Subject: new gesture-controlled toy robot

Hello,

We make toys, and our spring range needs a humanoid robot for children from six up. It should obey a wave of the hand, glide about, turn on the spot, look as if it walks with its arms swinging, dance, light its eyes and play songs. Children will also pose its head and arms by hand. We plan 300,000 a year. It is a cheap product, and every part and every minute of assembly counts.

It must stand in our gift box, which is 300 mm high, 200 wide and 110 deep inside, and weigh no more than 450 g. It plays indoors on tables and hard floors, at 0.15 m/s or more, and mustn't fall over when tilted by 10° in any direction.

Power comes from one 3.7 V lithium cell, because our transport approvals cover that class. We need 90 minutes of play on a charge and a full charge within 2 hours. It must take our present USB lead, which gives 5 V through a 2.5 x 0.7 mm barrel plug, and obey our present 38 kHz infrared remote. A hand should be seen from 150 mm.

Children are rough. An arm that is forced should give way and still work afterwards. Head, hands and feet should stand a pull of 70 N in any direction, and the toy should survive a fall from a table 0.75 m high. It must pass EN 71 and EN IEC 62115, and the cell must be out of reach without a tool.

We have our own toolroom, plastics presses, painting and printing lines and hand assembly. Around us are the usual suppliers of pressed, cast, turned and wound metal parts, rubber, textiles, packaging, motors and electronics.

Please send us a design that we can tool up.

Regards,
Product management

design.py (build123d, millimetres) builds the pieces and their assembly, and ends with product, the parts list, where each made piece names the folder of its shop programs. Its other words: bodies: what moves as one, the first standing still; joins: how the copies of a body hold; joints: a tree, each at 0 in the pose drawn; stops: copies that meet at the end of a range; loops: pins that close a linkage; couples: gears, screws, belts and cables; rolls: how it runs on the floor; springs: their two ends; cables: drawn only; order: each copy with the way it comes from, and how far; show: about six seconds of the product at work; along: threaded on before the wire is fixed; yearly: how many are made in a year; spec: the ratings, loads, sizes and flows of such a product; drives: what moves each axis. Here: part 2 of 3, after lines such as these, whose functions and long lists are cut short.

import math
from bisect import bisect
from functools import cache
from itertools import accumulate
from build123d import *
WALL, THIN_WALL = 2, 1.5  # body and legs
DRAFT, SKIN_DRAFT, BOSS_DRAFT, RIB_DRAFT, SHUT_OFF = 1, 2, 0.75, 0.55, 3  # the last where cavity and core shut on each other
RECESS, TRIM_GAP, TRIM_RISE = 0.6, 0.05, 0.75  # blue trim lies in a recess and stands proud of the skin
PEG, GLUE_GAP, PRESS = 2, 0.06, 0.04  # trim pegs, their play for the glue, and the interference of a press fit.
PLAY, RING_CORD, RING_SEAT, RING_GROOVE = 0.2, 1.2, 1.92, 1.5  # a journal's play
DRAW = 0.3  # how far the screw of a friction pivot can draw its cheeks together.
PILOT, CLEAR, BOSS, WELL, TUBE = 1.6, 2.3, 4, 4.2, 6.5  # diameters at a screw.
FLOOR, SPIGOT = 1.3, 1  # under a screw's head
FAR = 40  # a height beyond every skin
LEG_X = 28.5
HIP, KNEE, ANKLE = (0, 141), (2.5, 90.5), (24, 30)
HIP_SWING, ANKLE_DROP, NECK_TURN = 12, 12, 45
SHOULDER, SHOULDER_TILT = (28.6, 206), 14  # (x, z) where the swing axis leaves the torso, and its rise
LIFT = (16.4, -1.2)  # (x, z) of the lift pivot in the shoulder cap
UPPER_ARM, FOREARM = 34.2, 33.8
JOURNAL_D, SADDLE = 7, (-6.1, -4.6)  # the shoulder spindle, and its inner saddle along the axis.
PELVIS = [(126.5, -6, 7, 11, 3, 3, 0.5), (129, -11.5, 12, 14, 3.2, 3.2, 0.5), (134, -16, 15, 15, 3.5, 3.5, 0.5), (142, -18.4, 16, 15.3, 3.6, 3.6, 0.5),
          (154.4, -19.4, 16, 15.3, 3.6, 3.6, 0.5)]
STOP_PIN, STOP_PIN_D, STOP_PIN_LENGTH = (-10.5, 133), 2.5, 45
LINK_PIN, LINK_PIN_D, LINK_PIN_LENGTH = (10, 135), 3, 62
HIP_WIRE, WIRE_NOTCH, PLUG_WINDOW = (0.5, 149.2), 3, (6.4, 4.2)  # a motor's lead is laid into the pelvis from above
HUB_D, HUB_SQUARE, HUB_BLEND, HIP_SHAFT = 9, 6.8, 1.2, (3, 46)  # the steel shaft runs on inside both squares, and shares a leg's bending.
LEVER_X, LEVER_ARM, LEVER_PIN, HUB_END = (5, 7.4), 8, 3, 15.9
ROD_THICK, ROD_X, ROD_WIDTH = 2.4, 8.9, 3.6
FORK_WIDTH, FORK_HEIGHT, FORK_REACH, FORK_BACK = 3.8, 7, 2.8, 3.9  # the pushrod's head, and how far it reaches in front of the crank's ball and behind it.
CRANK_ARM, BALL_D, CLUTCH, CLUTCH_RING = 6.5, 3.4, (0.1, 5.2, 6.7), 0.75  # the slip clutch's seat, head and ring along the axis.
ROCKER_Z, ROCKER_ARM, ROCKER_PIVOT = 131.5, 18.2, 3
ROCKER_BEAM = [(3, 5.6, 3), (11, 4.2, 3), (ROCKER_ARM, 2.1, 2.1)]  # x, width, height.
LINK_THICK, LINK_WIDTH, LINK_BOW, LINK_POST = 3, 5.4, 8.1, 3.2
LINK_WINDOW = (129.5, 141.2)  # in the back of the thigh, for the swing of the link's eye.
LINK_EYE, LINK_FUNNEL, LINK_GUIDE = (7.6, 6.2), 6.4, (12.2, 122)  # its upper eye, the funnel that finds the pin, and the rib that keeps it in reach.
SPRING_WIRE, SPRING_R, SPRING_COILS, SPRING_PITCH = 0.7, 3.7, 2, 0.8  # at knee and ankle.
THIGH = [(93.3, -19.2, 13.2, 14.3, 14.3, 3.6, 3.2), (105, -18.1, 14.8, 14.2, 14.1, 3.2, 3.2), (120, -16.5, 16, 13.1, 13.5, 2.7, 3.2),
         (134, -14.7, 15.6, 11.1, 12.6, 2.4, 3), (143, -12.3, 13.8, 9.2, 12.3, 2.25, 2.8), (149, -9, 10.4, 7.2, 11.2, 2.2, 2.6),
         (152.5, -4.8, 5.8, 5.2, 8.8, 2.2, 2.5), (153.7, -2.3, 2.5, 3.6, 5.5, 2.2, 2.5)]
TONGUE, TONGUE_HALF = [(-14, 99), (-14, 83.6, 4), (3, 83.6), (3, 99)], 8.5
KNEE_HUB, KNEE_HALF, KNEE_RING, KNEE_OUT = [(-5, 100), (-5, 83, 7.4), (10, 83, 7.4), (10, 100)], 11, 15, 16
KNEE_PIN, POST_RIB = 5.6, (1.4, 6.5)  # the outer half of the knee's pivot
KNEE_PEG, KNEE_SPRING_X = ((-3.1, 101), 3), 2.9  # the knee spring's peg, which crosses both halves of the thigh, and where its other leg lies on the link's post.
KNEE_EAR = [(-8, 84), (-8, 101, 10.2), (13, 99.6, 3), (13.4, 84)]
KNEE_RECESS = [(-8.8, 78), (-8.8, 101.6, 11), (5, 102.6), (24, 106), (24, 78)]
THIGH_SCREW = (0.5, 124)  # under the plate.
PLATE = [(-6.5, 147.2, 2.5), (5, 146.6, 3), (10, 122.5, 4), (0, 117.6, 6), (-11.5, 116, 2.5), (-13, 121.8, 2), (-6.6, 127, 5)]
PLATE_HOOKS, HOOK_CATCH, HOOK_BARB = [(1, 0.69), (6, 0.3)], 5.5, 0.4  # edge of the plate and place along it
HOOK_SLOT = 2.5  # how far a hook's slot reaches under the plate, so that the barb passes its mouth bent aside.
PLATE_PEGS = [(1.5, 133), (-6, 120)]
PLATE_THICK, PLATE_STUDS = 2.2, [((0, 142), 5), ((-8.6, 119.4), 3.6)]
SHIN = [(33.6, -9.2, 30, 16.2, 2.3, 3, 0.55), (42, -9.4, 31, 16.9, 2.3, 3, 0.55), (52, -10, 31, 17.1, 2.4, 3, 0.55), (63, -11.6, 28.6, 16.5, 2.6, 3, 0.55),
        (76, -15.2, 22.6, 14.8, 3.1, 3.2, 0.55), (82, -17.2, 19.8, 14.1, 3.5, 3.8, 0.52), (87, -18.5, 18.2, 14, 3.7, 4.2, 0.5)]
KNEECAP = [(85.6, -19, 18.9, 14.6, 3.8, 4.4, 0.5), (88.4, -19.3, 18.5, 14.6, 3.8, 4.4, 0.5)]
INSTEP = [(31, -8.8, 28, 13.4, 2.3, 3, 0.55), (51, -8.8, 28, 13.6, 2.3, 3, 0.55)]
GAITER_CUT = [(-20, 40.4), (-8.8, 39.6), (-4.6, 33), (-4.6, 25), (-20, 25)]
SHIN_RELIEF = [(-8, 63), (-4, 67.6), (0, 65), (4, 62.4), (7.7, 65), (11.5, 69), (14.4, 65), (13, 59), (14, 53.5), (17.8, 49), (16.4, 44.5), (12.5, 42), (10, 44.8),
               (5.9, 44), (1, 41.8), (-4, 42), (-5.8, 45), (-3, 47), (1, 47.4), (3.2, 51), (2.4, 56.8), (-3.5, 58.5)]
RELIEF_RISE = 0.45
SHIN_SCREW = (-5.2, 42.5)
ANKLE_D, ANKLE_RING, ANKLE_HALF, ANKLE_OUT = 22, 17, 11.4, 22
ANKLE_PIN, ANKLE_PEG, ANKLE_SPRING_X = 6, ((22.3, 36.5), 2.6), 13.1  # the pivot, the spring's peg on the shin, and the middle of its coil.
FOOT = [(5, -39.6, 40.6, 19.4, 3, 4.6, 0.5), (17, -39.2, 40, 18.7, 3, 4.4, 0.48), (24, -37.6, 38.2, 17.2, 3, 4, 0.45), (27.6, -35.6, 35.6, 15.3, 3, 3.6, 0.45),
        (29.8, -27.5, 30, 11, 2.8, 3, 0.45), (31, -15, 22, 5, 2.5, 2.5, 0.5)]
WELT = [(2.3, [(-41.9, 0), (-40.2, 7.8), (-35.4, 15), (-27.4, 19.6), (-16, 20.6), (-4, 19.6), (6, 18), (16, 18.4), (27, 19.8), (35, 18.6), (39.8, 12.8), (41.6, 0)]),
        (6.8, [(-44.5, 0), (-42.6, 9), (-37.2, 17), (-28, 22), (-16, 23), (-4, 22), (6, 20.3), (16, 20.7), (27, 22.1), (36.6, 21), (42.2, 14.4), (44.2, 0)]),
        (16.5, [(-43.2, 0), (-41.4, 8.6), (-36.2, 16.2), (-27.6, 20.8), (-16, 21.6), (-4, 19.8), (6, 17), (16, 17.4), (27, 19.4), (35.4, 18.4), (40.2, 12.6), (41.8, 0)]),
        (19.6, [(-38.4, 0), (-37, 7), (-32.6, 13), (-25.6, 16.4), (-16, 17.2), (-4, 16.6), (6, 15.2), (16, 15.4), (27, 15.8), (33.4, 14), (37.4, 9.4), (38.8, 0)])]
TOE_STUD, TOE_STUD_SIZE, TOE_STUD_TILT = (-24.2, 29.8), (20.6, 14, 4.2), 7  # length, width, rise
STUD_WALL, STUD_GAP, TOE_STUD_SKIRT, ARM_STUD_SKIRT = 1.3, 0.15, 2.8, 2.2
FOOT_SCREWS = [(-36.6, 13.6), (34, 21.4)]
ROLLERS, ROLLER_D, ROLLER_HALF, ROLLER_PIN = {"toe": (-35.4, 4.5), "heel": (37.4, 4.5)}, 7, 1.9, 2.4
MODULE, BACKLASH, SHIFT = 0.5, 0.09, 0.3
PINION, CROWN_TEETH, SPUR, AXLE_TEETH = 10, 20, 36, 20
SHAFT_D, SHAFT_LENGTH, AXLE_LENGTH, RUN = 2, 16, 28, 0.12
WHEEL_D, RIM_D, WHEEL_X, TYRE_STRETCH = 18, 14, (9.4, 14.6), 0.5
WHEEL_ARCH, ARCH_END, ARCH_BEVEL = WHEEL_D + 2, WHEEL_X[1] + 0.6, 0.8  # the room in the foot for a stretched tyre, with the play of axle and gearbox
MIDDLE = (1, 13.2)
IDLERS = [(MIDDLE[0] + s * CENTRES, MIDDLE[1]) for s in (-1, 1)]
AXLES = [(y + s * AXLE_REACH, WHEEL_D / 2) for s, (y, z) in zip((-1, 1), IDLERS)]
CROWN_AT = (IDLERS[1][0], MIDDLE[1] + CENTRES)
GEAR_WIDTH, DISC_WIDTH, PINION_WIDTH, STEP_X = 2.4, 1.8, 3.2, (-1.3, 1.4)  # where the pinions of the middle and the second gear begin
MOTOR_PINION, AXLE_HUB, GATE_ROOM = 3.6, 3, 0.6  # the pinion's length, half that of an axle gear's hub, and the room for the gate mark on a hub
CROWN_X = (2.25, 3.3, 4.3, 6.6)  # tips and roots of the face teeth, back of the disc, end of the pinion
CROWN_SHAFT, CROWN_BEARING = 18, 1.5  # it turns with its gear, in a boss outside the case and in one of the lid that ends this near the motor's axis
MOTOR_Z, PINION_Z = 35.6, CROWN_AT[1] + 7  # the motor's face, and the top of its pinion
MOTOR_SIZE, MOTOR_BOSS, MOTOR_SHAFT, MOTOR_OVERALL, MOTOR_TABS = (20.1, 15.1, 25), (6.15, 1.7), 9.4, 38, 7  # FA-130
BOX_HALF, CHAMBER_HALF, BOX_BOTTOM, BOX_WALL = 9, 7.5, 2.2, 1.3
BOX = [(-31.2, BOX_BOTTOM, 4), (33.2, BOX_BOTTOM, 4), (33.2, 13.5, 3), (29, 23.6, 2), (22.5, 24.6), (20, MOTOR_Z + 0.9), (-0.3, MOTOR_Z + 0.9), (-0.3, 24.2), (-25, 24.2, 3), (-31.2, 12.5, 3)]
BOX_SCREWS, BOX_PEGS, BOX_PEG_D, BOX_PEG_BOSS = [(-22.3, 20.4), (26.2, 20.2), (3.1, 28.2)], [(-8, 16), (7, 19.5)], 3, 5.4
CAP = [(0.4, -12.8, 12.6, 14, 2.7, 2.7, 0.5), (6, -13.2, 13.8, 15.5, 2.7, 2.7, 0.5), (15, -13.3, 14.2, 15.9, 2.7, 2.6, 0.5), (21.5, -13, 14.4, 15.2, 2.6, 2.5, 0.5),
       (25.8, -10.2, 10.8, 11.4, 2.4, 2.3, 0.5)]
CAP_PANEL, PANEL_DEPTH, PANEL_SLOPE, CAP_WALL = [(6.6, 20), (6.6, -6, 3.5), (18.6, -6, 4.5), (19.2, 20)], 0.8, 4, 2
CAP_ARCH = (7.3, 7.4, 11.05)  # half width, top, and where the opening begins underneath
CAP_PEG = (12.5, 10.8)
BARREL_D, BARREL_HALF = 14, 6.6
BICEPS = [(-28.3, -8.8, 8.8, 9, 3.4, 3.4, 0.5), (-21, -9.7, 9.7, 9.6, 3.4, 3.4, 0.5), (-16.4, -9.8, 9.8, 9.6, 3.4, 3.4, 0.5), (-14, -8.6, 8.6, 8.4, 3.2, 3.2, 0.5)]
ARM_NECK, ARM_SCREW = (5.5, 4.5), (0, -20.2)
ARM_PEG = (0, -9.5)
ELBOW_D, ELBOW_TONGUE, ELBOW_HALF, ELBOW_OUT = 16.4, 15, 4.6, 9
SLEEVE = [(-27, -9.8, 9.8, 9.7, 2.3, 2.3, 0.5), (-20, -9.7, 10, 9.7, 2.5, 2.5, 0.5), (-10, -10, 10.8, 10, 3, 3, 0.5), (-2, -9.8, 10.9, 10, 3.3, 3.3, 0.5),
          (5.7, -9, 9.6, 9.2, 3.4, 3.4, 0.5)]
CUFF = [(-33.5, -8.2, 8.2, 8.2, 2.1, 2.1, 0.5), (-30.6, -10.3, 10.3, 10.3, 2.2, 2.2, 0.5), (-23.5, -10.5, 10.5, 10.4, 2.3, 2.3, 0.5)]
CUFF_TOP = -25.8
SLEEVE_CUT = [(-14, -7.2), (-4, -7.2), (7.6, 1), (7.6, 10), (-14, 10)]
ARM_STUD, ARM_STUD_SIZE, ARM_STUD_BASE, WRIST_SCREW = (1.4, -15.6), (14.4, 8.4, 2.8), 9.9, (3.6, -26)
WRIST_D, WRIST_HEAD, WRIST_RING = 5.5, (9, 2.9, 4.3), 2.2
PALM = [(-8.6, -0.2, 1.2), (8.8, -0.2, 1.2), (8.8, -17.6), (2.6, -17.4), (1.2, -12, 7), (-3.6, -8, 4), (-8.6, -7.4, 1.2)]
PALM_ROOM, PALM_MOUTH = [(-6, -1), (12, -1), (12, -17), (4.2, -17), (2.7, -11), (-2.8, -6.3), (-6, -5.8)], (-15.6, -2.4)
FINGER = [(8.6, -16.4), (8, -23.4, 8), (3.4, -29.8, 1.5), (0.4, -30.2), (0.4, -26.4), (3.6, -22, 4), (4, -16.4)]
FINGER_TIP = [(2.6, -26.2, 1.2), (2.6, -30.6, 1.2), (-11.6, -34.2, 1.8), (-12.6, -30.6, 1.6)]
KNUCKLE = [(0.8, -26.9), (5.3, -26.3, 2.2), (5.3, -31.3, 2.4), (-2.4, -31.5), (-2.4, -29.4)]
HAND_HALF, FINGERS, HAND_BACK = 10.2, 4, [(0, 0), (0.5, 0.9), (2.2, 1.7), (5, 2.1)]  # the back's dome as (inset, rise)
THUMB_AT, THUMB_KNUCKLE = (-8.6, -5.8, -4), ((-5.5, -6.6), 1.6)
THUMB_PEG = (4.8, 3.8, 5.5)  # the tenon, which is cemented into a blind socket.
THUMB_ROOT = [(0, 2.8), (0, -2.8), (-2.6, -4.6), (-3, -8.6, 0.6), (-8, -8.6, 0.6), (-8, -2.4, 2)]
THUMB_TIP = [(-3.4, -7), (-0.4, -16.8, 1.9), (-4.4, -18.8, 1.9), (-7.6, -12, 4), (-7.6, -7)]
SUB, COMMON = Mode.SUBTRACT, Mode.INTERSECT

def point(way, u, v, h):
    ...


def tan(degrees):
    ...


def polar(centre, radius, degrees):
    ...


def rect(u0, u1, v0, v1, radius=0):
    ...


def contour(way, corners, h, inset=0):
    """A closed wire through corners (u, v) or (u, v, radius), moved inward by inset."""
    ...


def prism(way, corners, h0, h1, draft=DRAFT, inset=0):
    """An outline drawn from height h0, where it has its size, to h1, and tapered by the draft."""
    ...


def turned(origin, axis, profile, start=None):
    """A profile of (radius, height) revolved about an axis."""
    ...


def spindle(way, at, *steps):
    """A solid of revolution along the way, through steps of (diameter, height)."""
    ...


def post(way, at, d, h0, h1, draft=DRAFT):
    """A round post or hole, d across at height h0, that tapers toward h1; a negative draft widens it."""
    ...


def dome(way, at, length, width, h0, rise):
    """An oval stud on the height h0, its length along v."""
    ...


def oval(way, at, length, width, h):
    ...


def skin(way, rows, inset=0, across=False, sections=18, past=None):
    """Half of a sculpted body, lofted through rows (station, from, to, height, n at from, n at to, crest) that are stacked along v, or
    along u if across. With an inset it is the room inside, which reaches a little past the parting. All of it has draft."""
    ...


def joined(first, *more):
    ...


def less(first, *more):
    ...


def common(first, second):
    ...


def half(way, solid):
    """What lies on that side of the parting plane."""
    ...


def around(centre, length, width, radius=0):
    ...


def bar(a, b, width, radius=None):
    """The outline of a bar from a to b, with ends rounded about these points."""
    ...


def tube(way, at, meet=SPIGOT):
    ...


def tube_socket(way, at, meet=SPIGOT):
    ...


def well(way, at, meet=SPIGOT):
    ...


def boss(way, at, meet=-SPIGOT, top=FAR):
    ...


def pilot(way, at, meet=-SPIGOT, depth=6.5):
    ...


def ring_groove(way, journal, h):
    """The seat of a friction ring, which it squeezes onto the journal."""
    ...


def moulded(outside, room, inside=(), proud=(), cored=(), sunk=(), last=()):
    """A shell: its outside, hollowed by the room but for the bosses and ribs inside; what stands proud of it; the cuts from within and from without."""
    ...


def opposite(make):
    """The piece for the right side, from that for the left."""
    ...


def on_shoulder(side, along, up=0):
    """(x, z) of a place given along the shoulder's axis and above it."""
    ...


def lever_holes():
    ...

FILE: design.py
def make_hip_lever():
    """The thigh's stub axle, with a tapered square to drive it and an arm for the pushrod."""
    way, square = "+X", around((0, 0), HUB_SQUARE, HUB_SQUARE, 1.4)
    with BuildPart() as lever:
        add(spindle(way, (0, 0), (HUB_D + 0.15, LEVER_X[0]), (HUB_D - 0.1, HUB_END), (HUB_D - 0.1 - 2 * HUB_BLEND, HUB_END + HUB_BLEND)))
        add(prism(way, [(0, -3.4), (LEVER_ARM + 2.6, -2.4, 2.1), (LEVER_ARM + 2.6, 2.4, 2.1), (0, 3.4)], *LEVER_X, 0))
        add(spindle(way, (LEVER_ARM, 0), (LEVER_PIN, LEVER_X[1] - 0.5), (LEVER_PIN, ROD_X + 1), (LEVER_PIN - 0.6, ROD_X + 1.3)))
        add(Solid.make_loft([contour(way, square, x, (x - HUB_END) * tan(BOSS_DRAFT) + bevel) for x, bevel in ((HUB_END - 0.5, 0), (LEG_X - 0.8, 0), (LEG_X - 0.1, 0.7))], ruled=True))
        for hole in lever_holes():
            add(hole, mode=SUB)
    return lever.part


def make_hip_rocker():
    """It turns about z in the pelvis, so that one thigh goes back as the other goes forward."""
    low = PELVIS[0][0] + WALL - ROCKER_Z
    with BuildPart() as rocker:
        add(spindle("+Z", (0, 0), (ROCKER_PIVOT, low - 0.9), (ROCKER_PIVOT, low + 0.1), (4.2, low + 0.15), (4.2, 2.3), (ROCKER_PIVOT, 2.35), (ROCKER_PIVOT, 4)))
        add(Solid.make_loft([contour("+X", around((0, 0), width, height), side * x) for side in (-1, 1) for x, width, height in ROCKER_BEAM[::side]], ruled=True))
        with Locations((ROCKER_ARM, 0, 0), (-ROCKER_ARM, 0, 0)):
            Sphere(BALL_D / 2, rotation=(0, 90, 0))
    return rocker.part


BALL_ALONG = (ROD_X - SHOULDER[0]) / math.cos(math.radians(SHOULDER_TILT))
ROD_FOOT, ROD_HEAD = (HIP[0] + LEVER_ARM, HIP[1]), (-CRANK_ARM, on_shoulder(1, BALL_ALONG)[1])


def make_pushrod():
    """Its head is a fork that falls over the crank's ball as the pelvis is laid in the chest."""
    (y, z), gap = ROD_HEAD, BALL_D + PLAY
    with BuildPart() as rod:
        with BuildSketch(Plane.YZ):
            SlotCenterPoint(((ROD_FOOT[0] + y) / 2, (ROD_FOOT[1] + z) / 2), ROD_HEAD, ROD_WIDTH)
            with Locations(ROD_FOOT):
                Circle(3)
        extrude(amount=ROD_THICK / 2, both=True)
        add(prism("+X", rect(y - FORK_REACH, y + FORK_BACK, z - FORK_HEIGHT / 2, z + FORK_HEIGHT / 2, 0.8), -FORK_WIDTH / 2, FORK_WIDTH / 2, 0))
        with BuildSketch(Plane.YZ):
            SlotCenterPoint((y - FORK_REACH, z), ROD_HEAD, gap)
            with Locations((y - FORK_REACH - gap / 2 + 0.9, z)):
                Rectangle(gap * math.sqrt(2), gap * math.sqrt(2), rotation=45)
            with Locations(ROD_FOOT):
                Circle((LEVER_PIN + PLAY) / 2)
        extrude(amount=FORK_WIDTH, both=True, mode=SUB)
    return rod.part


def crank_bore():
    return post("+X", (0, 0), 3.6, BALL_ALONG + 2, CLUTCH[2] + 1, -BOSS_DRAFT)


def make_shoulder_crank():
    """The shoulder's spindle: a crank inside the torso, and the drum of the slip clutch inside the cap."""
    arm, collar = BALL_ALONG + 3, (CAP[0][0] + CAP_WALL + 0.2, CLUTCH[1] - 1.45)
    with BuildPart() as crank:
        add(spindle("+X", (0, 0), (JOURNAL_D - 0.5, arm), (JOURNAL_D, arm + 0.3), (JOURNAL_D, SADDLE[0] - 1.6), (JOURNAL_D + 2, SADDLE[0] - 1.55), (JOURNAL_D + 2, SADDLE[0] - 0.2),
                    (JOURNAL_D, SADDLE[0] - 0.15), (JOURNAL_D, CLUTCH[1]), (JOURNAL_D + 3, CLUTCH[1] + 0.05), (JOURNAL_D + 3, CLUTCH[2] - 0.1), (JOURNAL_D - 1, CLUTCH[2])))
        add(prism("+X", [(-2, -2.4), (-2, 2.4), (-CRANK_ARM - 1.9, 1.8, 1.5), (-CRANK_ARM - 1.9, -1.8, 1.5)], arm + 0.4, arm + 2.6, 0))
        add(spindle("+X", (0, 0), (JOURNAL_D - 1, collar[0]), (JOURNAL_D + 3, collar[0] + 0.05), (JOURNAL_D + 3, collar[1] - 0.05), (JOURNAL_D - 1, collar[1])))
        add(post("+X", (-CRANK_ARM, 0), 2.2, BALL_ALONG, arm + 1, 0))
        with Locations((BALL_ALONG, -CRANK_ARM, 0)):
            Sphere(BALL_D / 2, rotation=(0, 90, 0))
        add(crank_bore(), mode=SUB)
    return crank.part


# ---------------------------------------------------------------- legs; on the left one, +X is the outer half
LINK_FOOT = (KNEE[0] + LINK_PIN[0] - HIP[0], KNEE[1] + LINK_PIN[1] - HIP[1])


@cache
def thigh_skin(way, inset=0, past=None):
    return skin(way, [(r[0], r[1], r[2], r[3 + (way == "-X")], r[5], r[6], 0.5) for r in THIGH], inset, past=past)


@cache
def thigh_body(way, inset=0):
    return joined(less(thigh_skin(way, inset), prism(way, KNEE_RECESS, KNEE_HALF - inset, FAR, -DRAFT, -inset)),
                  prism(way, TONGUE, -inset / 2, TONGUE_HALF - inset, inset=inset), prism(way, KNEE_HUB, KNEE_HALF - inset, -inset / 2, -DRAFT, inset))


def at_hook(hook, inner, outer, half_width):
    """A rectangle at a hook of the thigh plate, measured outward from the plate's edge."""
    a, b = PLATE[hook[0]][:2], PLATE[(hook[0] + 1) % len(PLATE)][:2]
    along = math.degrees(math.atan2(b[1] - a[1], b[0] - a[0]))
    return [polar(polar(a, hook[1] * math.dist(a, b) + v, along), u, along + 90) for u, v, _ in rect(inner, outer, -half_width, half_width)]


def plate_outline():
    return prism("+X", PLATE, 4, FAR, SHUT_OFF)


def thigh_cuts(way):
    cored = [prism(way, rect(-9.4, -5.2, 78, 89), -1, 2.4), prism(way, rect(5, 22, 78, 105.4), -1, 3.6)]
    if way == "+X":
        cored += [prism(way, rect(9, 22, *LINK_WINDOW), -1, 3.6), tube_socket(way, THIGH_SCREW),
                  *[prism(way, at_hook(hook, -HOOK_SLOT, 0.05, 2.2), HOOK_CATCH - 0.8, 13, SHUT_OFF) for hook in PLATE_HOOKS]]
        return cored, [well(way, THIGH_SCREW), well(way, HIP, 0), post(way, KNEE, KNEE_PIN + 0.5, 6, FAR, 0), *[post(way, at, PEG + PLAY, 7.5, FAR, 0) for at in PLATE_PEGS]]
    cored += [prism(way, rect(6.6, 22, *LINK_WINDOW, 2), -1, 16), pilot(way, THIGH_SCREW, depth=10)]
    reach, toward = math.dist(HIP, STOP_PIN), math.degrees(math.atan2(STOP_PIN[1] - HIP[1], STOP_PIN[0] - HIP[0]))
    end = HIP_SWING + math.degrees(math.asin(STOP_PIN_D / 2 / reach))
    slot = [(*polar(HIP, reach + out, toward + turn), radius) for out, turn, radius in ((-1.4, -end, 1), (1.5, -end, 1), (1.9, 0, 10), (1.5, end, 1), (-1.4, end, 1))]
    # The socket has the square's own taper. Its mouth and that of the rocker's slot are flared.
    mouth, ball_slot = LEG_X - HUB_END, around((HIP[0], ROCKER_Z - 0.2), BALL_D + 0.1, 5.6, 1)
    return cored, [prism(way, around(HIP, HUB_SQUARE, HUB_SQUARE, 1.4), -1, FAR, -BOSS_DRAFT, (mouth + 1) * tan(BOSS_DRAFT) - 0.01),
                   spindle(way, HIP, (HUB_D + 0.2 - 2 * (HUB_BLEND + 0.3), mouth - HUB_BLEND - 0.3), (HUB_D + 0.6, mouth + 0.2)), post(way, KNEE, TUBE + 0.5, 6, FAR, 0),
                   prism(way, slot, 5.4, FAR, -BOSS_DRAFT), prism(way, around(HIP_WIRE, *PLUG_WINDOW, 0.8), 6, FAR, -DRAFT),
                   prism(way, ball_slot, 7, FAR, -BOSS_DRAFT), prism(way, ball_slot, 11.2, 13.4, -30, 0.1)]


@cache
def make_thigh_outer_left():
    way = "+X"
    cored, sunk = thigh_cuts(way)
    inside = [tube(way, THIGH_SCREW, -1), post(way, HIP, HUB_SQUARE + 1.6, -2, FAR, -BOSS_DRAFT), post(way, *KNEE_PEG, -2, FAR, -BOSS_DRAFT),
              prism(way, rect(LINK_GUIDE[0], 22, LINK_GUIDE[1], LINK_GUIDE[1] + 1.1), -2, FAR, -BOSS_DRAFT),
              *[prism(way, at_hook(hook, -HOOK_SLOT - 1, 1.1, 3.2), HOOK_CATCH, FAR, -BOSS_DRAFT) for hook in PLATE_HOOKS]]
    return moulded(thigh_body(way), thigh_body(way, WALL), inside, cored=cored, sunk=sunk)


@cache
def make_thigh_inner_left():
    way = "-X"
    cored, sunk = thigh_cuts(way)
    inside = [boss(way, THIGH_SCREW), prism(way, around(HIP, HUB_SQUARE + 2.6, HUB_SQUARE + 2.6, 2), -2, FAR, -BOSS_DRAFT),
              prism(way, around((HIP[0], ROCKER_Z - 0.2), BALL_D + 2.6, 8, 2), 8, FAR, -DRAFT), post(way, *KNEE_PEG, -2, FAR, -BOSS_DRAFT)]
    return moulded(joined(thigh_body(way), post(way, HIP, HUB_SQUARE + 4.4, 10.8, LEG_X - HUB_END)), thigh_body(way, WALL), inside,
                   proud=[boss(way, THIGH_SCREW, top=1)], cored=cored, sunk=sunk)


@cache
def make_thigh_plate_left():
    """It covers the two screws of the thigh. Two pegs place it and two hooks hold it; a blade at its edge frees them."""
    way = "+X"
    with BuildPart() as plate:
        add(common(thigh_skin(way, -PLATE_THICK, 0), plate_outline()))
        add([common(thigh_skin(way, -PLATE_THICK - 0.6, 0), post(way, at, d, 8, 20, 2)) for at, d in PLATE_STUDS])
        add(thigh_skin(way, -TRIM_GAP, 0), mode=SUB)
        add([common(post(way, at, PEG, 8.8, FAR, 0), thigh_skin(way, -1, 0)) for at in PLATE_PEGS])
        barb = [(-1, -0.4, -1.5), (-1.03, HOOK_BARB, -0.4), (-1.03, HOOK_BARB, -0.1)]
        for hook in PLATE_HOOKS:
            add(common(prism(way, at_hook(hook, -1.08, 1, 1.45), HOOK_CATCH - 0.35, 12, -SHUT_OFF), plate_outline()))
            add(Solid.make_loft([contour(way, at_hook(hook, inner, outer, 1.4), HOOK_CATCH + h) for inner, outer, h in barb], ruled=True))
    return plate.part


def make_leg_link():
    """With the thigh it makes a parallelogram, which keeps the shin upright and the sole level."""
    line, (eye, length) = [LINK_FOOT, (LINK_FOOT[0], 94), (LINK_BOW, 104), (LINK_BOW, 127), LINK_PIN], LINK_EYE
    with BuildPart() as link:
        with BuildSketch(Plane.YZ):
            for a, b in zip(line, line[1:]):
                SlotCenterPoint(((a[0] + b[0]) / 2, (a[1] + b[1]) / 2), b, LINK_WIDTH)
            with Locations(LINK_FOOT):
                Circle(3.1)
            with Locations(LINK_FOOT):
                Circle(LINK_POST / 2 + 0.1, mode=SUB)
        extrude(amount=LINK_THICK / 2, both=True)
        add(spindle("+X", LINK_PIN, (eye - 0.2, -length / 2), (eye, -LINK_THICK / 2), (eye - 0.2, length / 2)))
        add(spindle("+X", LINK_PIN, (LINK_FUNNEL, -length / 2), (LINK_PIN_D + PLAY, -LINK_THICK / 2), (LINK_PIN_D + PLAY, LINK_THICK / 2), (LINK_FUNNEL, length / 2)), mode=SUB)
    return link.part


def spring_leg(pivot, peg, d, outside):
    """The angle between a spring's leg and the line from its pivot to the peg that it lies on, and the heading of that line."""
    offset = SPRING_R + (1 if outside else -1) * ((SPRING_WIRE + d) / 2 + 0.02)
    return math.degrees(math.asin(offset / math.dist(pivot, peg))), math.degrees(math.atan2(peg[1] - pivot[1], peg[0] - pivot[0]))

def spring_legs(pivot, first, second, lengths, outside):
    """Heading and length of the leg that runs into the coil, and of the one that leaves it."""
    (lean_in, toward_in), (lean_out, toward_out) = spring_leg(pivot, *first, outside), spring_leg(pivot, *second, outside)
    come = toward_in + 180 - lean_in
    return (come, lengths[0]), (come + 360 * SPRING_COILS + (toward_out + lean_out - come) % 360, lengths[1])


KNEE_SPRING = spring_legs(KNEE, (KNEE_PEG[0], KNEE_PEG[1] + 0.2), (LINK_FOOT, 4.25), (12.5, 11.8), True)
ANKLE_SPRING = spring_legs(ANKLE, (BOX_PEGS[1], BOX_PEG_BOSS + 0.13), ANKLE_PEG, (23, 7.3), False)


def spring_tips(legs):
    (come, first), (go, second) = legs
    return (0, *polar(polar((0, 0), SPRING_R, come - 90), -first, come)), (SPRING_PITCH * (go - come) / 360, *polar(polar((0, 0), SPRING_R, go - 90), second, go))


def torsion_spring(legs):
    (come, _), (go, _) = legs
    (start, end), quarters = spring_tips(legs), round((go - come) / 90)
    on_coil = lambda k: Vector(end[0] * k / quarters, *polar((0, 0), SPRING_R, come - 90 + (go - come) * k / quarters))
    ways = [on_coil(0) - Vector(start), *[on_coil(k + 0.5) - on_coil(k - 0.5) for k in range(1, quarters)], Vector(end) - on_coil(quarters)]
    with BuildPart() as spring:
        with BuildLine() as wire:
            Line(start, on_coil(0))
            for k in range(quarters):
                Spline(on_coil(k), on_coil(k + 0.5), on_coil(k + 1), tangents=ways[k:k + 2])
            Line(on_coil(quarters), end)
        with BuildSketch(Plane(start, z_dir=ways[0])):
            Circle(SPRING_WIRE / 2)
        sweep(path=wire.line)
    return spring.part


def make_knee_spring():
    """Both knees' springs push the same way, with 20 N mm at mid stride. They keep the links pulled tight, so that no play of link, knee, hip
    or rocker lets the torso nod, and they centre the legs when the toy is lifted."""
    return torsion_spring(KNEE_SPRING)


def make_ankle_spring():
    """It holds the shin upright on its stop with 13 N mm, and brings it back from a lean with 21."""
    return torsion_spring(ANKLE_SPRING)


@cache
def shin_skin(way, inset=0, past=None):
    return skin(way, SHIN, inset, past=past)


@cache
def shin_body(way, inset=0):
    calf = joined(less(shin_skin(way, inset), prism(way, GAITER_CUT, -3, FAR, -DRAFT, -inset)), skin(way, INSTEP, inset, sections=3))
    return less(calf, post(way, ANKLE, ANKLE_D + 0.8 + 2 * inset, ANKLE_HALF - inset, FAR, -DRAFT))


def ring_boss(way, at, base_d, h0, ring_d, h1):
    """A cone that ends in a ring round a shallow button."""
    return spindle(way, at, (base_d, h0), (ring_d + 0.8, h1 - 0.4), (ring_d, h1), (ring_d - 4, h1), (ring_d - 4.8, h1 - 0.7), (ring_d - 6, h1 - 0.7), (ring_d - 7.4, h1 - 0.2), (0, h1))


@cache
def shin_outside(way):
    cheek = [(ANKLE[0] - 5, ANKLE[1] - 5, 4.8), (ANKLE[0] + 5, ANKLE[1] - 5, 4.8), (ANKLE[0] + 5, 36), (ANKLE[0] - 5, 36)]
    return joined(shin_body(way), skin(way, KNEECAP, sections=3), prism(way, KNEE_EAR, 0, KNEE_HALF + 2.6), ring_boss(way, KNEE, 19.2, KNEE_HALF + 2, KNEE_RING, KNEE_OUT),
                  prism(way, cheek, 0, ANKLE_HALF))


def shin_cuts(way):
    cored = [prism(way, [(-14.6, 95), (-14.6, 85), (-11, 81), (0, 81), (0, 95)], -1, TONGUE_HALF + 0.3), prism(way, [(-9.2, 86.6), (-5, 81.8), (10, 81.8), (13.8, 84), (13.8, 104), (-9.2, 104)], -1, KNEE_HALF + 0.25),
             prism(way, rect(12, 16.6, 84.4, 95), -1, 3.4), post(way, KNEE, 13, 0, KNEE_HALF + 2.6),
             prism(way, [(-1.6, 20), (33, 20), (33, 33.4), (24.8, 33.4), (24.8, 36.6), (-1.6, 36.6)], -1, BOX_HALF + 0.4)]
    sunk = [post(way, ANKLE, ANKLE_PIN + 0.3, BOX_HALF, FAR, 0)]
    if way == "+X":
        return cored, sunk
    return cored + [tube_socket(way, SHIN_SCREW)], sunk + [well(way, SHIN_SCREW)]


def shin_posts(way):
    """The knee's pivot and the link's post, with the cuts in them from within and from without."""
    shoulder = LINK_THICK / 2 + 0.15
    (y, z), (thick, deep) = LINK_FOOT, POST_RIB
    rib = prism(way, rect(y - thick / 2, y + thick / 2, z - deep, z - 1), shoulder + 0.3, KNEE_HALF + 1.6, -BOSS_DRAFT)
    if way == "+X":
        posts = [boss(way, KNEE, top=1), post(way, KNEE, KNEE_PIN, 0.15, KNEE_HALF + 3.2, -BOSS_DRAFT), rib,
                 spindle(way, LINK_FOOT, (LINK_POST - 0.5, -shoulder - 2), (LINK_POST - 0.05, -shoulder - 1.7), (LINK_POST, shoulder), (4.2, shoulder), (4.5, KNEE_HALF + 1))]
        return posts, [pilot(way, KNEE, depth=11.5), pilot(way, SHIN_SCREW, depth=7)], []
    posts = [post(way, KNEE, TUBE, 0, KNEE_HALF + 3.2, -BOSS_DRAFT), post(way, LINK_FOOT, LINK_POST + 2.1, shoulder, KNEE_HALF + 1, -BOSS_DRAFT), rib]
    return posts, [tube_socket(way, KNEE), post(way, LINK_FOOT, LINK_POST + 0.15, shoulder - 1, KNEE_HALF, BOSS_DRAFT)], [well(way, KNEE)]


def shin(way, outside, inside, proud):
    cored, sunk = shin_cuts(way)
    posts, within, without = shin_posts(way)
    with BuildPart() as shell:
        add(moulded(outside, shin_body(way, WALL), inside, proud, cored, sunk, posts))
        add(within + without, mode=SUB)
    return shell.part


@cache
def make_shin_outer_left():
    way = "+X"
    pattern = Solid.make_loft([Wire([Edge.make_spline([point(way, y, z, h) for y, z in SHIN_RELIEF], periodic=True)]) for h in (6, 22)], ruled=True)
    relief = common(pattern, shin_skin(way, -RELIEF_RISE, 0))
    peg = post(way, *ANKLE_PEG, ANKLE_HALF - 0.5, ANKLE_SPRING_X + 2.6, BOSS_DRAFT)
    return shin(way, joined(shin_outside(way), relief, peg), [boss(way, SHIN_SCREW)], [boss(way, SHIN_SCREW, top=1)])


@cache
def make_shin_inner_left():
    way = "-X"
    return shin(way, shin_outside(way), [tube(way, SHIN_SCREW, -1)], [])


def welt(way, inset):
    """The rim round the sole, chamfered below and above."""
    wires, base = [], -inset / 2
    for k, (z, outline) in enumerate(WELT):
        z += inset * (1, 0.4, -0.4, -1)[k]
        flat = [Vector(*p) for p in outline]
        ways = [Vector(0, 1), *[(b - a).normalized() for a, b in zip(flat, flat[2:])], Vector(0, -1)]
        flat = [p + Vector(w.Y, -w.X) * inset for p, w in zip(flat, ways)]
        tilt = tan(DRAFT) * (1, 1, -1, -1)[k]
        points = [point(way, p.X, z + tilt * (p.Y or base), p.Y or base) for p in flat]
        ends = [point(way, tan(SKIN_DRAFT), side * tilt, side) * 8.5 for side in (1, -1)]
        curve = Edge.make_spline(points, ends, parameters=[0, 1, 2, 3.2, 4.6, 6, 7.2, 8.4, 9.7, 10.7, 11.7, 13.1], scale=False)
        wires.append(Wire([curve, Edge.make_line(points[-1], points[0])]))
    return Solid.make_loft(wires, ruled=True)


@cache
def foot_body(way, inset=0):
    rows = [(FOOT[0][0] - inset * 0.8, *FOOT[0][1:]), *FOOT[1:]]
    cone = [(ANKLE_D - 2 * inset, -inset / 2), (ANKLE_D - 0.5 - 2 * inset, ANKLE_OUT - 7 - inset / 4)]
    ankle = spindle(way, ANKLE, *cone, (ANKLE_RING + 0.8 - 1.3 * inset, ANKLE_OUT - 1.2 - inset * 0.7))
    return joined(skin(way, rows, inset, sections=20), welt(way, inset), ankle)


def stud_place():
    return Pos(0, *TOE_STUD) * Rot(TOE_STUD_TILT, 0, 0)


def foot_cuts(way):
    chord = 2 * math.sqrt((WHEEL_D / 2 + 0.7) ** 2 - (WHEEL_D / 2 - WELT[0][0] - WALL - 0.4) ** 2)
    cored = [prism(way, rect(BOX[0][0] - 0.4, BOX[1][0] + 0.4, -2, 6), -1, BOX_HALF + 0.2, SHUT_OFF),
             *[prism(way, around((y, 2), chord + 1.1, 8.4), -1, ARCH_END, SHUT_OFF) for y, z in AXLES],
             *[spindle(way, at, (WHEEL_ARCH + 2 * ARCH_END * tan(BOSS_DRAFT), -1), (WHEEL_ARCH, ARCH_END - ARCH_BEVEL), (WHEEL_ARCH - 2 * ARCH_BEVEL, ARCH_END)) for at in AXLES],
             prism(way, [(-1, 26), (30.6, 26), (30.6, 30.4), (38, 30.4), (38, 45), (-1, 45)], -1, ANKLE_HALF + 0.3, SHUT_OFF, -0.4),
             stud_place() * Solid.extrude(Face(oval("+Z", (0, 0), TOE_STUD_SIZE[0], TOE_STUD_SIZE[1], -5)), Vector(0, 0, 10)),
             *[prism(way, around(at, ROLLER_D + 1.2, ROLLER_D + 1.2, 3), -1, ROLLER_HALF + 0.2) for at in ROLLERS.values()],
             *[post(way, at, ROLLER_PIN + 0.25, -1, ROLLER_HALF + 2.6, 0) for at in ROLLERS.values()],
             *[post(way, at, BOX_PEG_D + 0.2, BOX_HALF - 1, 15, BOSS_DRAFT) for at in BOX_PEGS]]
    if way == "+X":
        return cored + [pilot(way, at, depth=9) for at in FOOT_SCREWS], []
    return cored + [tube_socket(way, at) for at in FOOT_SCREWS], [well(way, at) for at in FOOT_SCREWS]


def ankle_pin(way):
    """A hollow pivot."""
    r, tip, root = ANKLE_PIN / 2, BOX_HALF + 0.15, ANKLE_OUT - 2
    return turned(point(way, *ANKLE, 0), point(way, 0, 0, 1), [(r - 1.1, tip), (r - 0.3, tip), (r - 0.04, tip + 0.25), (r + 0.12, root), (r - 1.25, root)])


def foot(way, inside, proud):
    cored, sunk = foot_cuts(way)
    inside = [*inside, *[post(way, at, BOX_PEG_BOSS, BOX_HALF, FAR, -BOSS_DRAFT) for at in BOX_PEGS],
              *[prism(way, around((y, z + 0.7), 5.2, 4.4, 1), -2, FAR, -BOSS_DRAFT) for y, z in ROLLERS.values()]]
    outside = joined(foot_body(way), ring_boss(way, ANKLE, ANKLE_RING + 1, ANKLE_OUT - 1.6, ANKLE_RING, ANKLE_OUT))
    return moulded(outside, foot_body(way, WALL), inside, proud, cored, sunk, [ankle_pin(way)])


@cache
def make_foot_outer_left():
    """Four ribs at the root of its pivot keep the ankle's spring against the shin."""
    ribs = [prism("+X", bar(polar(ANKLE, ANKLE_PIN / 2, turn), polar(ANKLE, SPRING_R + 0.3, turn), 1, 0.3), ANKLE_SPRING_X + 1.5, ANKLE_OUT - 2, -RIB_DRAFT) for turn in range(45, 360, 90)]
    return foot("+X", [boss("+X", at) for at in FOOT_SCREWS], [*ribs, *[boss("+X", at, top=1) for at in FOOT_SCREWS]])


@cache
def make_foot_inner_left():
    return foot("-X", [tube("-X", at, -1) for at in FOOT_SCREWS], [])


def stud_hollow(size, wall):
    length, width, rise = size[0] - 2 * wall, size[1] - 2 * wall, size[2] - wall
    return joined(dome("+Z", (0, 0), length, width, 0, rise), Solid.extrude(Face(oval("+Z", (0, 0), length, width, 0)), Vector(0, 0, -4)))


def stud(size, depth):
    """A hollow oval dome with a skirt that is glued into its window."""
    length, width, rise = size
    with BuildPart() as cap:
        with BuildSketch():
            Ellipse((width - STUD_GAP) / 2, (length - STUD_GAP) / 2)
        extrude(amount=-depth)
        add(dome("+Z", (0, 0), length - STUD_GAP, width - STUD_GAP, 0, rise))
        add(stud_hollow(size, STUD_WALL), mode=SUB)
    return cap.part


def make_toe_stud():
    return stud(TOE_STUD_SIZE, TOE_STUD_SKIRT)


def make_roller():
    """One at the toe and one at the heel stand just clear of the floor, and catch the robot when it rocks."""
    with BuildPart() as roller:
        add(spindle("+Z", (0, 0), (ROLLER_PIN - 0.5, -ROLLER_HALF - 2.1), (ROLLER_PIN, -ROLLER_HALF - 1.8), (ROLLER_PIN, -ROLLER_HALF), (ROLLER_D - 0.8, -ROLLER_HALF), (ROLLER_D, 0),
                    (ROLLER_D - 0.8, ROLLER_HALF), (ROLLER_PIN, ROLLER_HALF), (ROLLER_PIN, ROLLER_HALF + 1.8), (ROLLER_PIN - 0.5, ROLLER_HALF + 2.1)))
    return roller.part


# ---------------------------------------------------------------- foot drive
def half_tooth(teeth, shift, radius):
    """Half the angle that an involute tooth takes at that radius."""
    involute = lambda a: math.tan(a) - a
    base = MODULE * teeth / 2 * math.cos(math.radians(20))
    thick = MODULE * (math.pi / 2 + 2 * shift * tan(20)) - BACKLASH / 2
    return thick / (MODULE * teeth) + involute(math.radians(20)) - involute(math.acos(min(base / radius, 1)))


@cache
def gear_face(teeth, shift):
    pitch = MODULE * teeth / 2
    root, tip = pitch + MODULE * (shift - 1.25), pitch + MODULE * (shift + (0.9 if shift > 0 else 1))
    start = max(root + 0.03, pitch * math.cos(math.radians(20)))
    edges = []
    for k in range(teeth):
        at = lambda radius, side, turn=0: polar((0, 0), radius, 360 * (k + turn) / teeth + side * math.degrees(half_tooth(teeth, shift, radius)))
        edges += [Edge.make_line(at(root, -1), at(start, -1)), Edge.make_three_point_arc(*[at(r, -1) for r in (start, (start + tip) / 2, tip)]), Edge.make_line(at(tip, -1), at(tip, 1)),
                  Edge.make_three_point_arc(*[at(r, 1) for r in (tip, (start + tip) / 2, start)]), Edge.make_line(at(start, 1), at(root, 1)), Edge.make_line(at(root, 1), at(root, -1, 1))]
    return Face(Wire(edges))


def gear(teeth, shift, z0, z1):
    return Solid.extrude(Pos(0, 0, z0) * gear_face(teeth, shift), Vector(0, 0, z1 - z0))


def bore(d, z0, z1):
    return spindle("+Z", (0, 0), (d + 0.5, z0 - 0.05), (d, z0 + 0.2), (d, z1 + 1))


def make_motor_pinion():
    with BuildPart() as pinion:
        add(gear(PINION, SHIFT, 0, MOTOR_PINION))
        add(bore(SHAFT_D - PRESS, 0, MOTOR_PINION), mode=SUB)
    return pinion.part


def crown_section(radius):
    """A face tooth where it is that far from the axis: the rack that the motor's pinion would cut there."""
    rolling = radius * PINION / CROWN_TEETH
    slope = math.tan(math.acos(min(MODULE * PINION / 2 * math.cos(math.radians(20)) / rolling, 0.99)))
    width = rolling * (math.pi / PINION - half_tooth(PINION, SHIFT, rolling)) - BACKLASH
    tip = max(CROWN_X[0], rolling - (width - 0.08) / slope)
    root = min(width + (CROWN_X[1] - rolling) * slope, math.pi * radius / CROWN_TEETH - 0.14)
    top = width + (tip - rolling) * slope
    return Wire.make_polygon([(radius, -top, tip), (radius, top, tip), (radius, root, CROWN_X[1] + 0.05), (radius, -root, CROWN_X[1] + 0.05)])


def make_crown_gear():
    with BuildPart() as crown_gear:
        add(post("+Z", (0, 0), 12.6, CROWN_X[1], CROWN_X[2], 0))
        add(gear(PINION, SHIFT, CROWN_X[2], CROWN_X[3]))
        with PolarLocations(0, CROWN_TEETH):
            add(Solid.make_loft([crown_section(radius) for radius in (4.85, 5.4, 6.1)], ruled=True))
        add(bore(SHAFT_D - PRESS, CROWN_X[1], CROWN_X[3]), mode=SUB)
    return crown_gear.part


def make_step_gear():
    with BuildPart() as step:
        add(gear(PINION, SHIFT, 0, PINION_WIDTH))
        add(gear(SPUR, -SHIFT, PINION_WIDTH, PINION_WIDTH + DISC_WIDTH))
        add(bore(SHAFT_D + RUN, 0, PINION_WIDTH + DISC_WIDTH), mode=SUB)
    return step.part


def make_idler_gear():
    with BuildPart() as idler:
        add(gear(SPUR, -SHIFT, -GEAR_WIDTH / 2, GEAR_WIDTH / 2))
        add(bore(SHAFT_D + RUN, -GEAR_WIDTH / 2, GEAR_WIDTH / 2), mode=SUB)
    return idler.part


def make_axle_gear():
    with BuildPart() as wheel:
        add(gear(AXLE_TEETH, 0, -GEAR_WIDTH / 2, GEAR_WIDTH / 2))
        add(post("+Z", (0, 0), 4.4, -AXLE_HUB, AXLE_HUB, 0))
        add(bore(SHAFT_D - PRESS, -AXLE_HUB, AXLE_HUB), mode=SUB)
    return wheel.part


def wheel_hollow():
    return turned((0, 0, 0), (0, 0, 1), [(2.2, 1.4), (RIM_D / 2 - 1.3, 1.4), (RIM_D / 2 - 1.2, 7), (2.1, 7)])


def make_wheel():
    width = WHEEL_X[1] - WHEEL_X[0]
    with BuildPart() as wheel:
        add(spindle("+Z", (0, 0), (RIM_D + 1.8, 0), (RIM_D + 1.8, 0.9), (RIM_D + 0.1, 0.9), (RIM_D, width - 0.4), (RIM_D - 0.6, width)))
        add([wheel_hollow(), bore(SHAFT_D - PRESS, 0, width)], mode=SUB)
    return wheel.part


def make_tyre():
    width, inside = WHEEL_X[1] - WHEEL_X[0], (RIM_D - TYRE_STRETCH) / 2
    with BuildPart() as tyre:
        with BuildSketch(Plane.XZ) as section:
            Polygon((inside, 0.9), (WHEEL_D / 2, 0.9), (WHEEL_D / 2, width), (inside, width), align=None)
            fillet(section.vertices().group_by(Axis.X)[-1], 0.8)
        revolve(axis=Axis.Z)
    return tyre.part


def motor_shape(way, grow, z0, z1):
    """A cradle for the round can with its two flats, larger than it by grow."""
    can = post("+Z", (0, CROWN_AT[0]), MOTOR_SIZE[0] + 2 * grow, z0 - 1, z1 + 1, 0)
    return common(can, prism(way, rect(-FAR, FAR, z0, z1), -1, MOTOR_SIZE[1] / 2 + grow, BOSS_DRAFT))


def gearbox_cuts(way):
    """The rooms for gears and motor, the holes from within, and those from without."""
    top = MOTOR_Z + MOTOR_SIZE[2]
    shafts = [*[(at, SHAFT_D + 0.02, SHAFT_LENGTH / 2) for at in (*IDLERS, MIDDLE)], (CROWN_AT, SHAFT_D + RUN, CROWN_SHAFT - SHAFT_LENGTH / 2 if way == "+X" else SHAFT_LENGTH / 2)]
    lugs = [prism(way, bar(at, polar(at, 8, toward), BOSS + 0.2 if way == "+X" else TUBE - 0.3), -2, FAR, -BOSS_DRAFT) for at, toward in zip(BOX_SCREWS, (125, 50, 180))]
    rooms = [less(prism(way, [*BOX[:5], (20.7, MOTOR_Z), (BOX[6][0], MOTOR_Z), *BOX[7:]], -1, CHAMBER_HALF, BOSS_DRAFT, BOX_WALL), *lugs),
             *[post(way, at, MODULE * (AXLE_TEETH + 2) + 0.6, -1, CHAMBER_HALF - 0.1, BOSS_DRAFT) for at in AXLES],
             post("+Z", (0, CROWN_AT[0]), MOTOR_BOSS[0] + 0.1, MOTOR_Z - 3, MOTOR_Z + 1, 0), motor_shape(way, 0.1, MOTOR_Z - 0.14, top + 0.2),
             prism(way, rect(CROWN_AT[0] - 8.6, CROWN_AT[0] + 8.6, top - 1, top + 5), -1, 5.6)]
    holes = [*[post(way, at, d, end + 0.1, -1, -BOSS_DRAFT) for at, d, end in shafts], *[post(way, at, SHAFT_D + PLAY, BOX_HALF + 0.2, -1, -BOSS_DRAFT) for at in AXLES]]
    if way == "+X":
        return rooms, holes + [pilot(way, at, depth=8.5) for at in BOX_SCREWS], []
    return rooms, holes + [tube_socket(way, at) for at in BOX_SCREWS], [well(way, at) for at in BOX_SCREWS]


def gearbox(way, stops, proud):
    """One half of the gearbox; stops are the heights at which its bosses hold the gears."""
    chamber, holes, sunk = gearbox_cuts(way)
    with BuildPart() as box:
        add(prism(way, BOX, 0, BOX_HALF))
        add(half(way, motor_shape(way, BOX_WALL, MOTOR_Z - 1.3, MOTOR_Z + MOTOR_SIZE[2] + 1.3)))
        add([spindle(way, at, (BOX_PEG_D, BOX_HALF - 0.5), (BOX_PEG_D, BOX_HALF + 2.4), (BOX_PEG_D - 0.6, BOX_HALF + 2.8)) for at in BOX_PEGS])
        for room in chamber:
            add(room, mode=SUB)
        add([post(way, at, 4.4 if at in AXLES else 3.8, h, CHAMBER_HALF + 0.5, -BOSS_DRAFT) for at, h in zip((*IDLERS, MIDDLE, *AXLES, CROWN_AT), stops, strict=True)] + proud)
        add(holes + sunk, mode=SUB)
    return box.part


def make_gearbox_case():
    length = PINION_WIDTH + DISC_WIDTH + 0.2
    return gearbox("+X", (GEAR_WIDTH / 2 + 0.2, STEP_X[1] + length, STEP_X[0] + length, AXLE_HUB + GATE_ROOM, AXLE_HUB + GATE_ROOM, CROWN_X[3] + GATE_ROOM),
                   [*[boss("+X", at, top=1) for at in BOX_SCREWS], post("+X", CROWN_AT, SHAFT_D + 2.4, BOX_HALF - 0.5, CROWN_SHAFT - SHAFT_LENGTH / 2 + BOX_WALL)])


def make_gearbox_lid():
    return gearbox("-X", (GEAR_WIDTH / 2 + 0.2, GEAR_WIDTH / 2 + 0.1, 0.2 - STEP_X[0], AXLE_HUB + 0.2, AXLE_HUB + 0.2, CROWN_BEARING), [])


# ---------------------------------------------------------------- arms; on the left one, +X is the outer half
@cache
def cap_skin(way, inset=0, past=None):
    return skin(way, CAP, inset, across=True, sections=12, past=past)


def cap_cuts(way):
    width, top, start = CAP_ARCH
    cored = [prism("+X", [(-width, -25), (width, -25), (width, top, width - 0.3), (-width, top, width - 0.3)], start, FAR, 0),
             post("+X", (0, 0), JOURNAL_D + PLAY, -3, CLUTCH[1] + 0.5, 0), ring_groove("+X", JOURNAL_D, CLUTCH_RING)]
    if way == "+Y":
        return cored, [tube_socket(way, LIFT, BARREL_HALF + SPIGOT), post(way, CAP_PEG, PEG + 0.15, -1, 4, 0)], [well(way, LIFT, BARREL_HALF + SPIGOT)]
    return cored, [pilot(way, LIFT, DRAW - BARREL_HALF - SPIGOT, 9)], []


def cap(way, inside, pivot):
    cored, within, without = cap_cuts(way)
    outside = joined(less(cap_skin(way), less(prism(way, CAP_PANEL, -2, FAR, -PANEL_SLOPE, 0.6), cap_skin(way, PANEL_DEPTH, 2.5))),
                     half(way, spindle("+X", (0, 0), (JOURNAL_D - 1, CLUTCH[0]), (JOURNAL_D + 5, CLUTCH[0] + 0.1), (JOURNAL_D + 6, 1))))
    with BuildPart() as shell:
        add(moulded(outside, cap_skin(way, CAP_WALL), [prism(way, rect(CLUTCH[1] - 1.2, CLUTCH[1] - 0.1, -8, 8), -2, FAR, -BOSS_DRAFT), *inside], cored=cored))
        add([common(feature, cap_skin(way, PANEL_DEPTH + 0.5, 9)) for feature in pivot])
        add(within + without, mode=SUB)
    return shell.part


@cache
def make_shoulder_cap_front_left():
    way = "-Y"
    collar = turned(point(way, *LIFT, 0), (0, -1, 0), [(3.4, BARREL_HALF - 0.05), (4.5, BARREL_HALF - 0.05), (4.6, 20), (3.3, 20)])
    with BuildPart() as shell:
        add(cap(way, [post(way, CAP_PEG, 3.4, -2, FAR, -BOSS_DRAFT)], [collar, boss(way, LIFT, DRAW - BARREL_HALF - SPIGOT)]))
        add(spindle(way, CAP_PEG, (PEG - 0.5, -2.4), (PEG, -2), (PEG, 0.5)))
    return shell.part


@cache
def make_shoulder_cap_rear_left():
    way = "+Y"
    return cap(way, [post(way, CAP_PEG, 4.2, -2, FAR, -BOSS_DRAFT)], [post(way, LIFT, TUBE + 0.5, BARREL_HALF, FAR, -BOSS_DRAFT)])


ELBOW = (0, -UPPER_ARM)


@cache
def upper_arm_body(way, inset=0):
    r, end = BARREL_D / 2 - inset, BARREL_HALF - inset
    with BuildSketch() as profile:
        with BuildLine():
            ThreePointArc((r - 2.4, -end + 0.1), (r, 0), (r - 2.4, end - 0.1))
            Polyline((r - 2.4, end - 0.1), (0, end + 0.07), (0, -end - 0.07), (r - 2.4, -end + 0.1))
        make_face()
    barrel = Rot(0, 80, 0) * Solid.revolve(profile.face(), 360, Axis.Y)
    biceps = less(skin(way, BICEPS, inset, sections=9), post(way, ELBOW, ELBOW_D + 0.7 + 2 * inset, ELBOW_HALF - inset, FAR, -DRAFT))
    return joined(biceps, barrel if inset else half(way, barrel), prism(way, rect(-ARM_NECK[0], ARM_NECK[0], -19, -1), -inset / 2, ARM_NECK[1] - inset, inset=inset),
                  prism(way, [(-ELBOW_TONGUE / 2, -23), (-ELBOW_TONGUE / 2, ELBOW[1] - ELBOW_TONGUE / 2, 7.4), (ELBOW_TONGUE / 2, ELBOW[1] - ELBOW_TONGUE / 2, 7.4), (ELBOW_TONGUE / 2, -23)],
                        -inset / 2, ELBOW_HALF - inset, inset=inset))


def upper_arm_cuts(way):
    cored, sunk = [post("+Y", (0, 0), BOSS + 0.45, -12, 12, 0)], [post(way, ELBOW, BOSS + 0.35, 1, FAR, 0)]
    if way == "+X":
        return cored + [pilot(way, ARM_SCREW, depth=8.5), post(way, ARM_PEG, PEG + 0.15, -1, 2.6, 0)], sunk
    return cored + [tube_socket(way, ARM_SCREW)], sunk + [well(way, ARM_SCREW)]


def upper_arm(way, inside, proud):
    cored, sunk = upper_arm_cuts(way)
    return moulded(upper_arm_body(way), upper_arm_body(way, THIN_WALL), [post(way, ARM_PEG, 4, -2, 3.8, -BOSS_DRAFT), *inside], proud, cored, sunk)


def make_upper_arm_outer():
    return upper_arm("+X", [boss("+X", ARM_SCREW)], [boss("+X", ARM_SCREW, top=1)])


def make_upper_arm_inner():
    return upper_arm("-X", [tube("-X", ARM_SCREW, -1)], [spindle("-X", ARM_PEG, (PEG - 0.5, -2.2), (PEG, -1.8), (PEG, 0.5))])


@cache
def forearm_body(way, inset=0):
    rows = [(SLEEVE[0][0] - 2 * inset, *SLEEVE[0][1:]), *SLEEVE[1:]]
    cuff = skin(way, [(CUFF[0][0] + 0.7 * inset, *CUFF[0][1:]), CUFF[1], (CUFF_TOP, *CUFF[2][1:])], inset, sections=7)
    return joined(less(skin(way, rows, inset, sections=10), prism(way, SLEEVE_CUT, -2, FAR, -DRAFT, -inset),
                       post(way, (0, 0), ELBOW_D + 0.8 + 2 * inset, ELBOW_OUT - 1.2 if not inset else -2, FAR, -DRAFT)), cuff)


ELBOW_MEET = ELBOW_HALF + SPIGOT


def forearm_cuts(way):
    cored = [post(way, (0, 0), ELBOW_TONGUE + 0.7, -1, ELBOW_HALF), prism(way, [(-12, -6.6), (0, -6.6), (7.8, 0), (7.8, 12), (-12, 12)], -1, ELBOW_HALF),
             post("+Z", (0, 0), WRIST_D + PLAY, -FOREARM - 2, -FOREARM + 4, 0), ring_groove("+Z", WRIST_D, WRIST_RING - FOREARM)]
    if way == "+X":
        window = Solid.extrude(Face(oval(way, ARM_STUD, *ARM_STUD_SIZE[:2], 6)), Vector(10, 0, 0))
        return cored, [pilot(way, (0, 0), DRAW - ELBOW_MEET, 9), pilot(way, WRIST_SCREW, depth=8)], [window]
    return cored, [tube_socket(way, (0, 0), ELBOW_MEET), tube_socket(way, WRIST_SCREW)], [well(way, (0, 0), ELBOW_MEET), well(way, WRIST_SCREW)]


def forearm(way, inside, posts):
    cored, within, without = forearm_cuts(way)
    ear = spindle(way, (0, 0), (ELBOW_D, 0), (ELBOW_D - 0.3, ELBOW_OUT - 0.6), (ELBOW_D - 1.4, ELBOW_OUT), (11, ELBOW_OUT), (10, ELBOW_OUT - 0.6), (8.6, ELBOW_OUT - 0.6), (7, ELBOW_OUT), (0, ELBOW_OUT + 0.1))
    with BuildPart() as shell:
        add(moulded(joined(forearm_body(way), ear), forearm_body(way, THIN_WALL), inside, cored=cored, last=posts))
        add(within + without, mode=SUB)
    return shell.part


@cache
def make_forearm_outer_left():
    way = "+X"
    return forearm(way, [boss(way, WRIST_SCREW)], [boss(way, WRIST_SCREW, top=1), boss(way, (0, 0), DRAW - ELBOW_MEET, ELBOW_HALF + 1)])


@cache
def make_forearm_inner_left():
    return forearm("-X", [tube("-X", WRIST_SCREW, -1)], [])

def make_forearm_stud():
    return stud(ARM_STUD_SIZE, ARM_STUD_SKIRT)


def pillow(outline, y0, y1, edge):
    """An outline in (x, z) drawn from y0 to y1, with both rims chamfered."""
    return Solid.make_loft([contour("+Y", outline, y, inset) for y, inset in ((y0, edge), (y0 + edge, 0), (y1 - edge, 0), (y1, edge))], ruled=True)


def palm_mouth():
    return rect(2 - HAND_HALF, HAND_HALF - 2, *PALM_MOUTH)


def palm_room():
    """It leaves a block round the thumb's socket."""
    block = prism("+X", rect(-FAR, THUMB_AT[1] + THUMB_PEG[0] / 2 + THIN_WALL, -FAR, 0), -12, THUMB_AT[0] + THUMB_PEG[2] + GATE_ROOM + THIN_WALL)
    return less(common(prism("+Y", PALM_ROOM, -FAR, FAR, 0), prism("+X", palm_mouth(), PALM[1][0] + 0.5, -12, BOSS_DRAFT)).solid(), block)


def thumb_socket():
    return prism("+X", around(THUMB_AT[1:], *THUMB_PEG[:2]), THUMB_AT[0] - 1, THUMB_AT[0] + THUMB_PEG[2] + GATE_ROOM, BOSS_DRAFT, -GLUE_GAP / 2 - tan(BOSS_DRAFT))


@cache
def make_hand_left():
    """Palm, four curled fingers and the headed peg of the wrist, which turns all round."""
    pitch = 2 * (HAND_HALF + 0.1) / FINGERS
    plan = [(12, -HAND_HALF - 0.05), (12, HAND_HALF + 0.05), (-16, HAND_HALF - 0.7), (-16, 0.7 - HAND_HALF)]
    with BuildPart() as hand:
        add(pillow(PALM, -HAND_HALF - 0.3, HAND_HALF + 0.3, 0.9))
        for outline in (FINGER, FINGER_TIP, KNUCKLE):
            add([pillow(outline, (k - FINGERS / 2) * pitch + 0.05, (k + 1 - FINGERS / 2) * pitch - 0.05, 1.1) for k in range(FINGERS)])
            add(prism("+Y", outline, 1.5 - HAND_HALF, HAND_HALF - 1.5, 0, 0.85))
        add(prism("+Z", plan, -FAR, 1, 0), mode=COMMON)
        add(prism("+Y", [(-12, -0.5), (0, -0.25), (12, -0.5), (12, 2), (-12, 2)], -FAR, FAR, 0), mode=SUB)
        head, low, high = WRIST_HEAD
        add(spindle("+Z", (0, 0), (WRIST_D + 2.9, -0.6), (WRIST_D + 2.5, 0.15), (WRIST_D, 0.25), (WRIST_D, low), (head, low + 0.05), (head, high - 0.1), (2, high)))
        add([palm_room(), thumb_socket()], mode=SUB)
    return hand.part


def make_hand_back():
    """The domed plate that closes the palm."""
    x, outline = PALM[1][0], rect(0.3 - HAND_HALF, HAND_HALF - 0.3, PALM[2][1], -1.3, 1.2)
    with BuildPart() as plate:
        add(Solid.make_loft([contour("+X", outline, x + rise, inset) for inset, rise in HAND_BACK], ruled=True))
        add(prism("+X", palm_mouth(), x + 0.2, x - 1.6, 0, GLUE_GAP))
        add(prism("+X", palm_mouth(), x, x - 2, 0, 1.3), mode=SUB)
    return plate.part


def make_thumb():
    width, height, length = THUMB_PEG
    with BuildPart() as thumb:
        add(pillow(THUMB_ROOT, -3, 3, 0.8))
        add(pillow(THUMB_TIP, -2.5, 2.5, 1.2))
        add(Solid.make_loft([contour("+X", around((0, 0), width, height), x, x * tan(BOSS_DRAFT) + bevel) for x, bevel in ((-1, 0), (length - 0.5, 0), (length, 0.5))], ruled=True))
        add([post(way, at, d, h, 4, -10) for way in ("+Y", "-Y") for at, d, h in (((-4.6, -3), 2.6, 1.4), (*THUMB_KNUCKLE, 2.3))], mode=SUB)
    return thumb.part


# ---------------------------------------------------------------- the right side
def make_thigh_outer_right():
    return opposite(make_thigh_outer_left)


def make_thigh_inner_right():
    return opposite(make_thigh_inner_left)


def make_thigh_plate_right():
    return opposite(make_thigh_plate_left)


def make_shin_outer_right():
    return opposite(make_shin_outer_left)


def make_shin_inner_right():
    return opposite(make_shin_inner_left)


def make_foot_outer_right():
    return opposite(make_foot_outer_left)


def make_foot_inner_right():
    return opposite(make_foot_inner_left)


def make_shoulder_cap_front_right():
    return opposite(make_shoulder_cap_front_left)


def make_shoulder_cap_rear_right():
    return opposite(make_shoulder_cap_rear_left)


def make_forearm_outer_right():
    return opposite(make_forearm_outer_left)


def make_forearm_inner_right():
    return opposite(make_forearm_inner_left)


def make_hand_right():
    return opposite(make_hand_left)
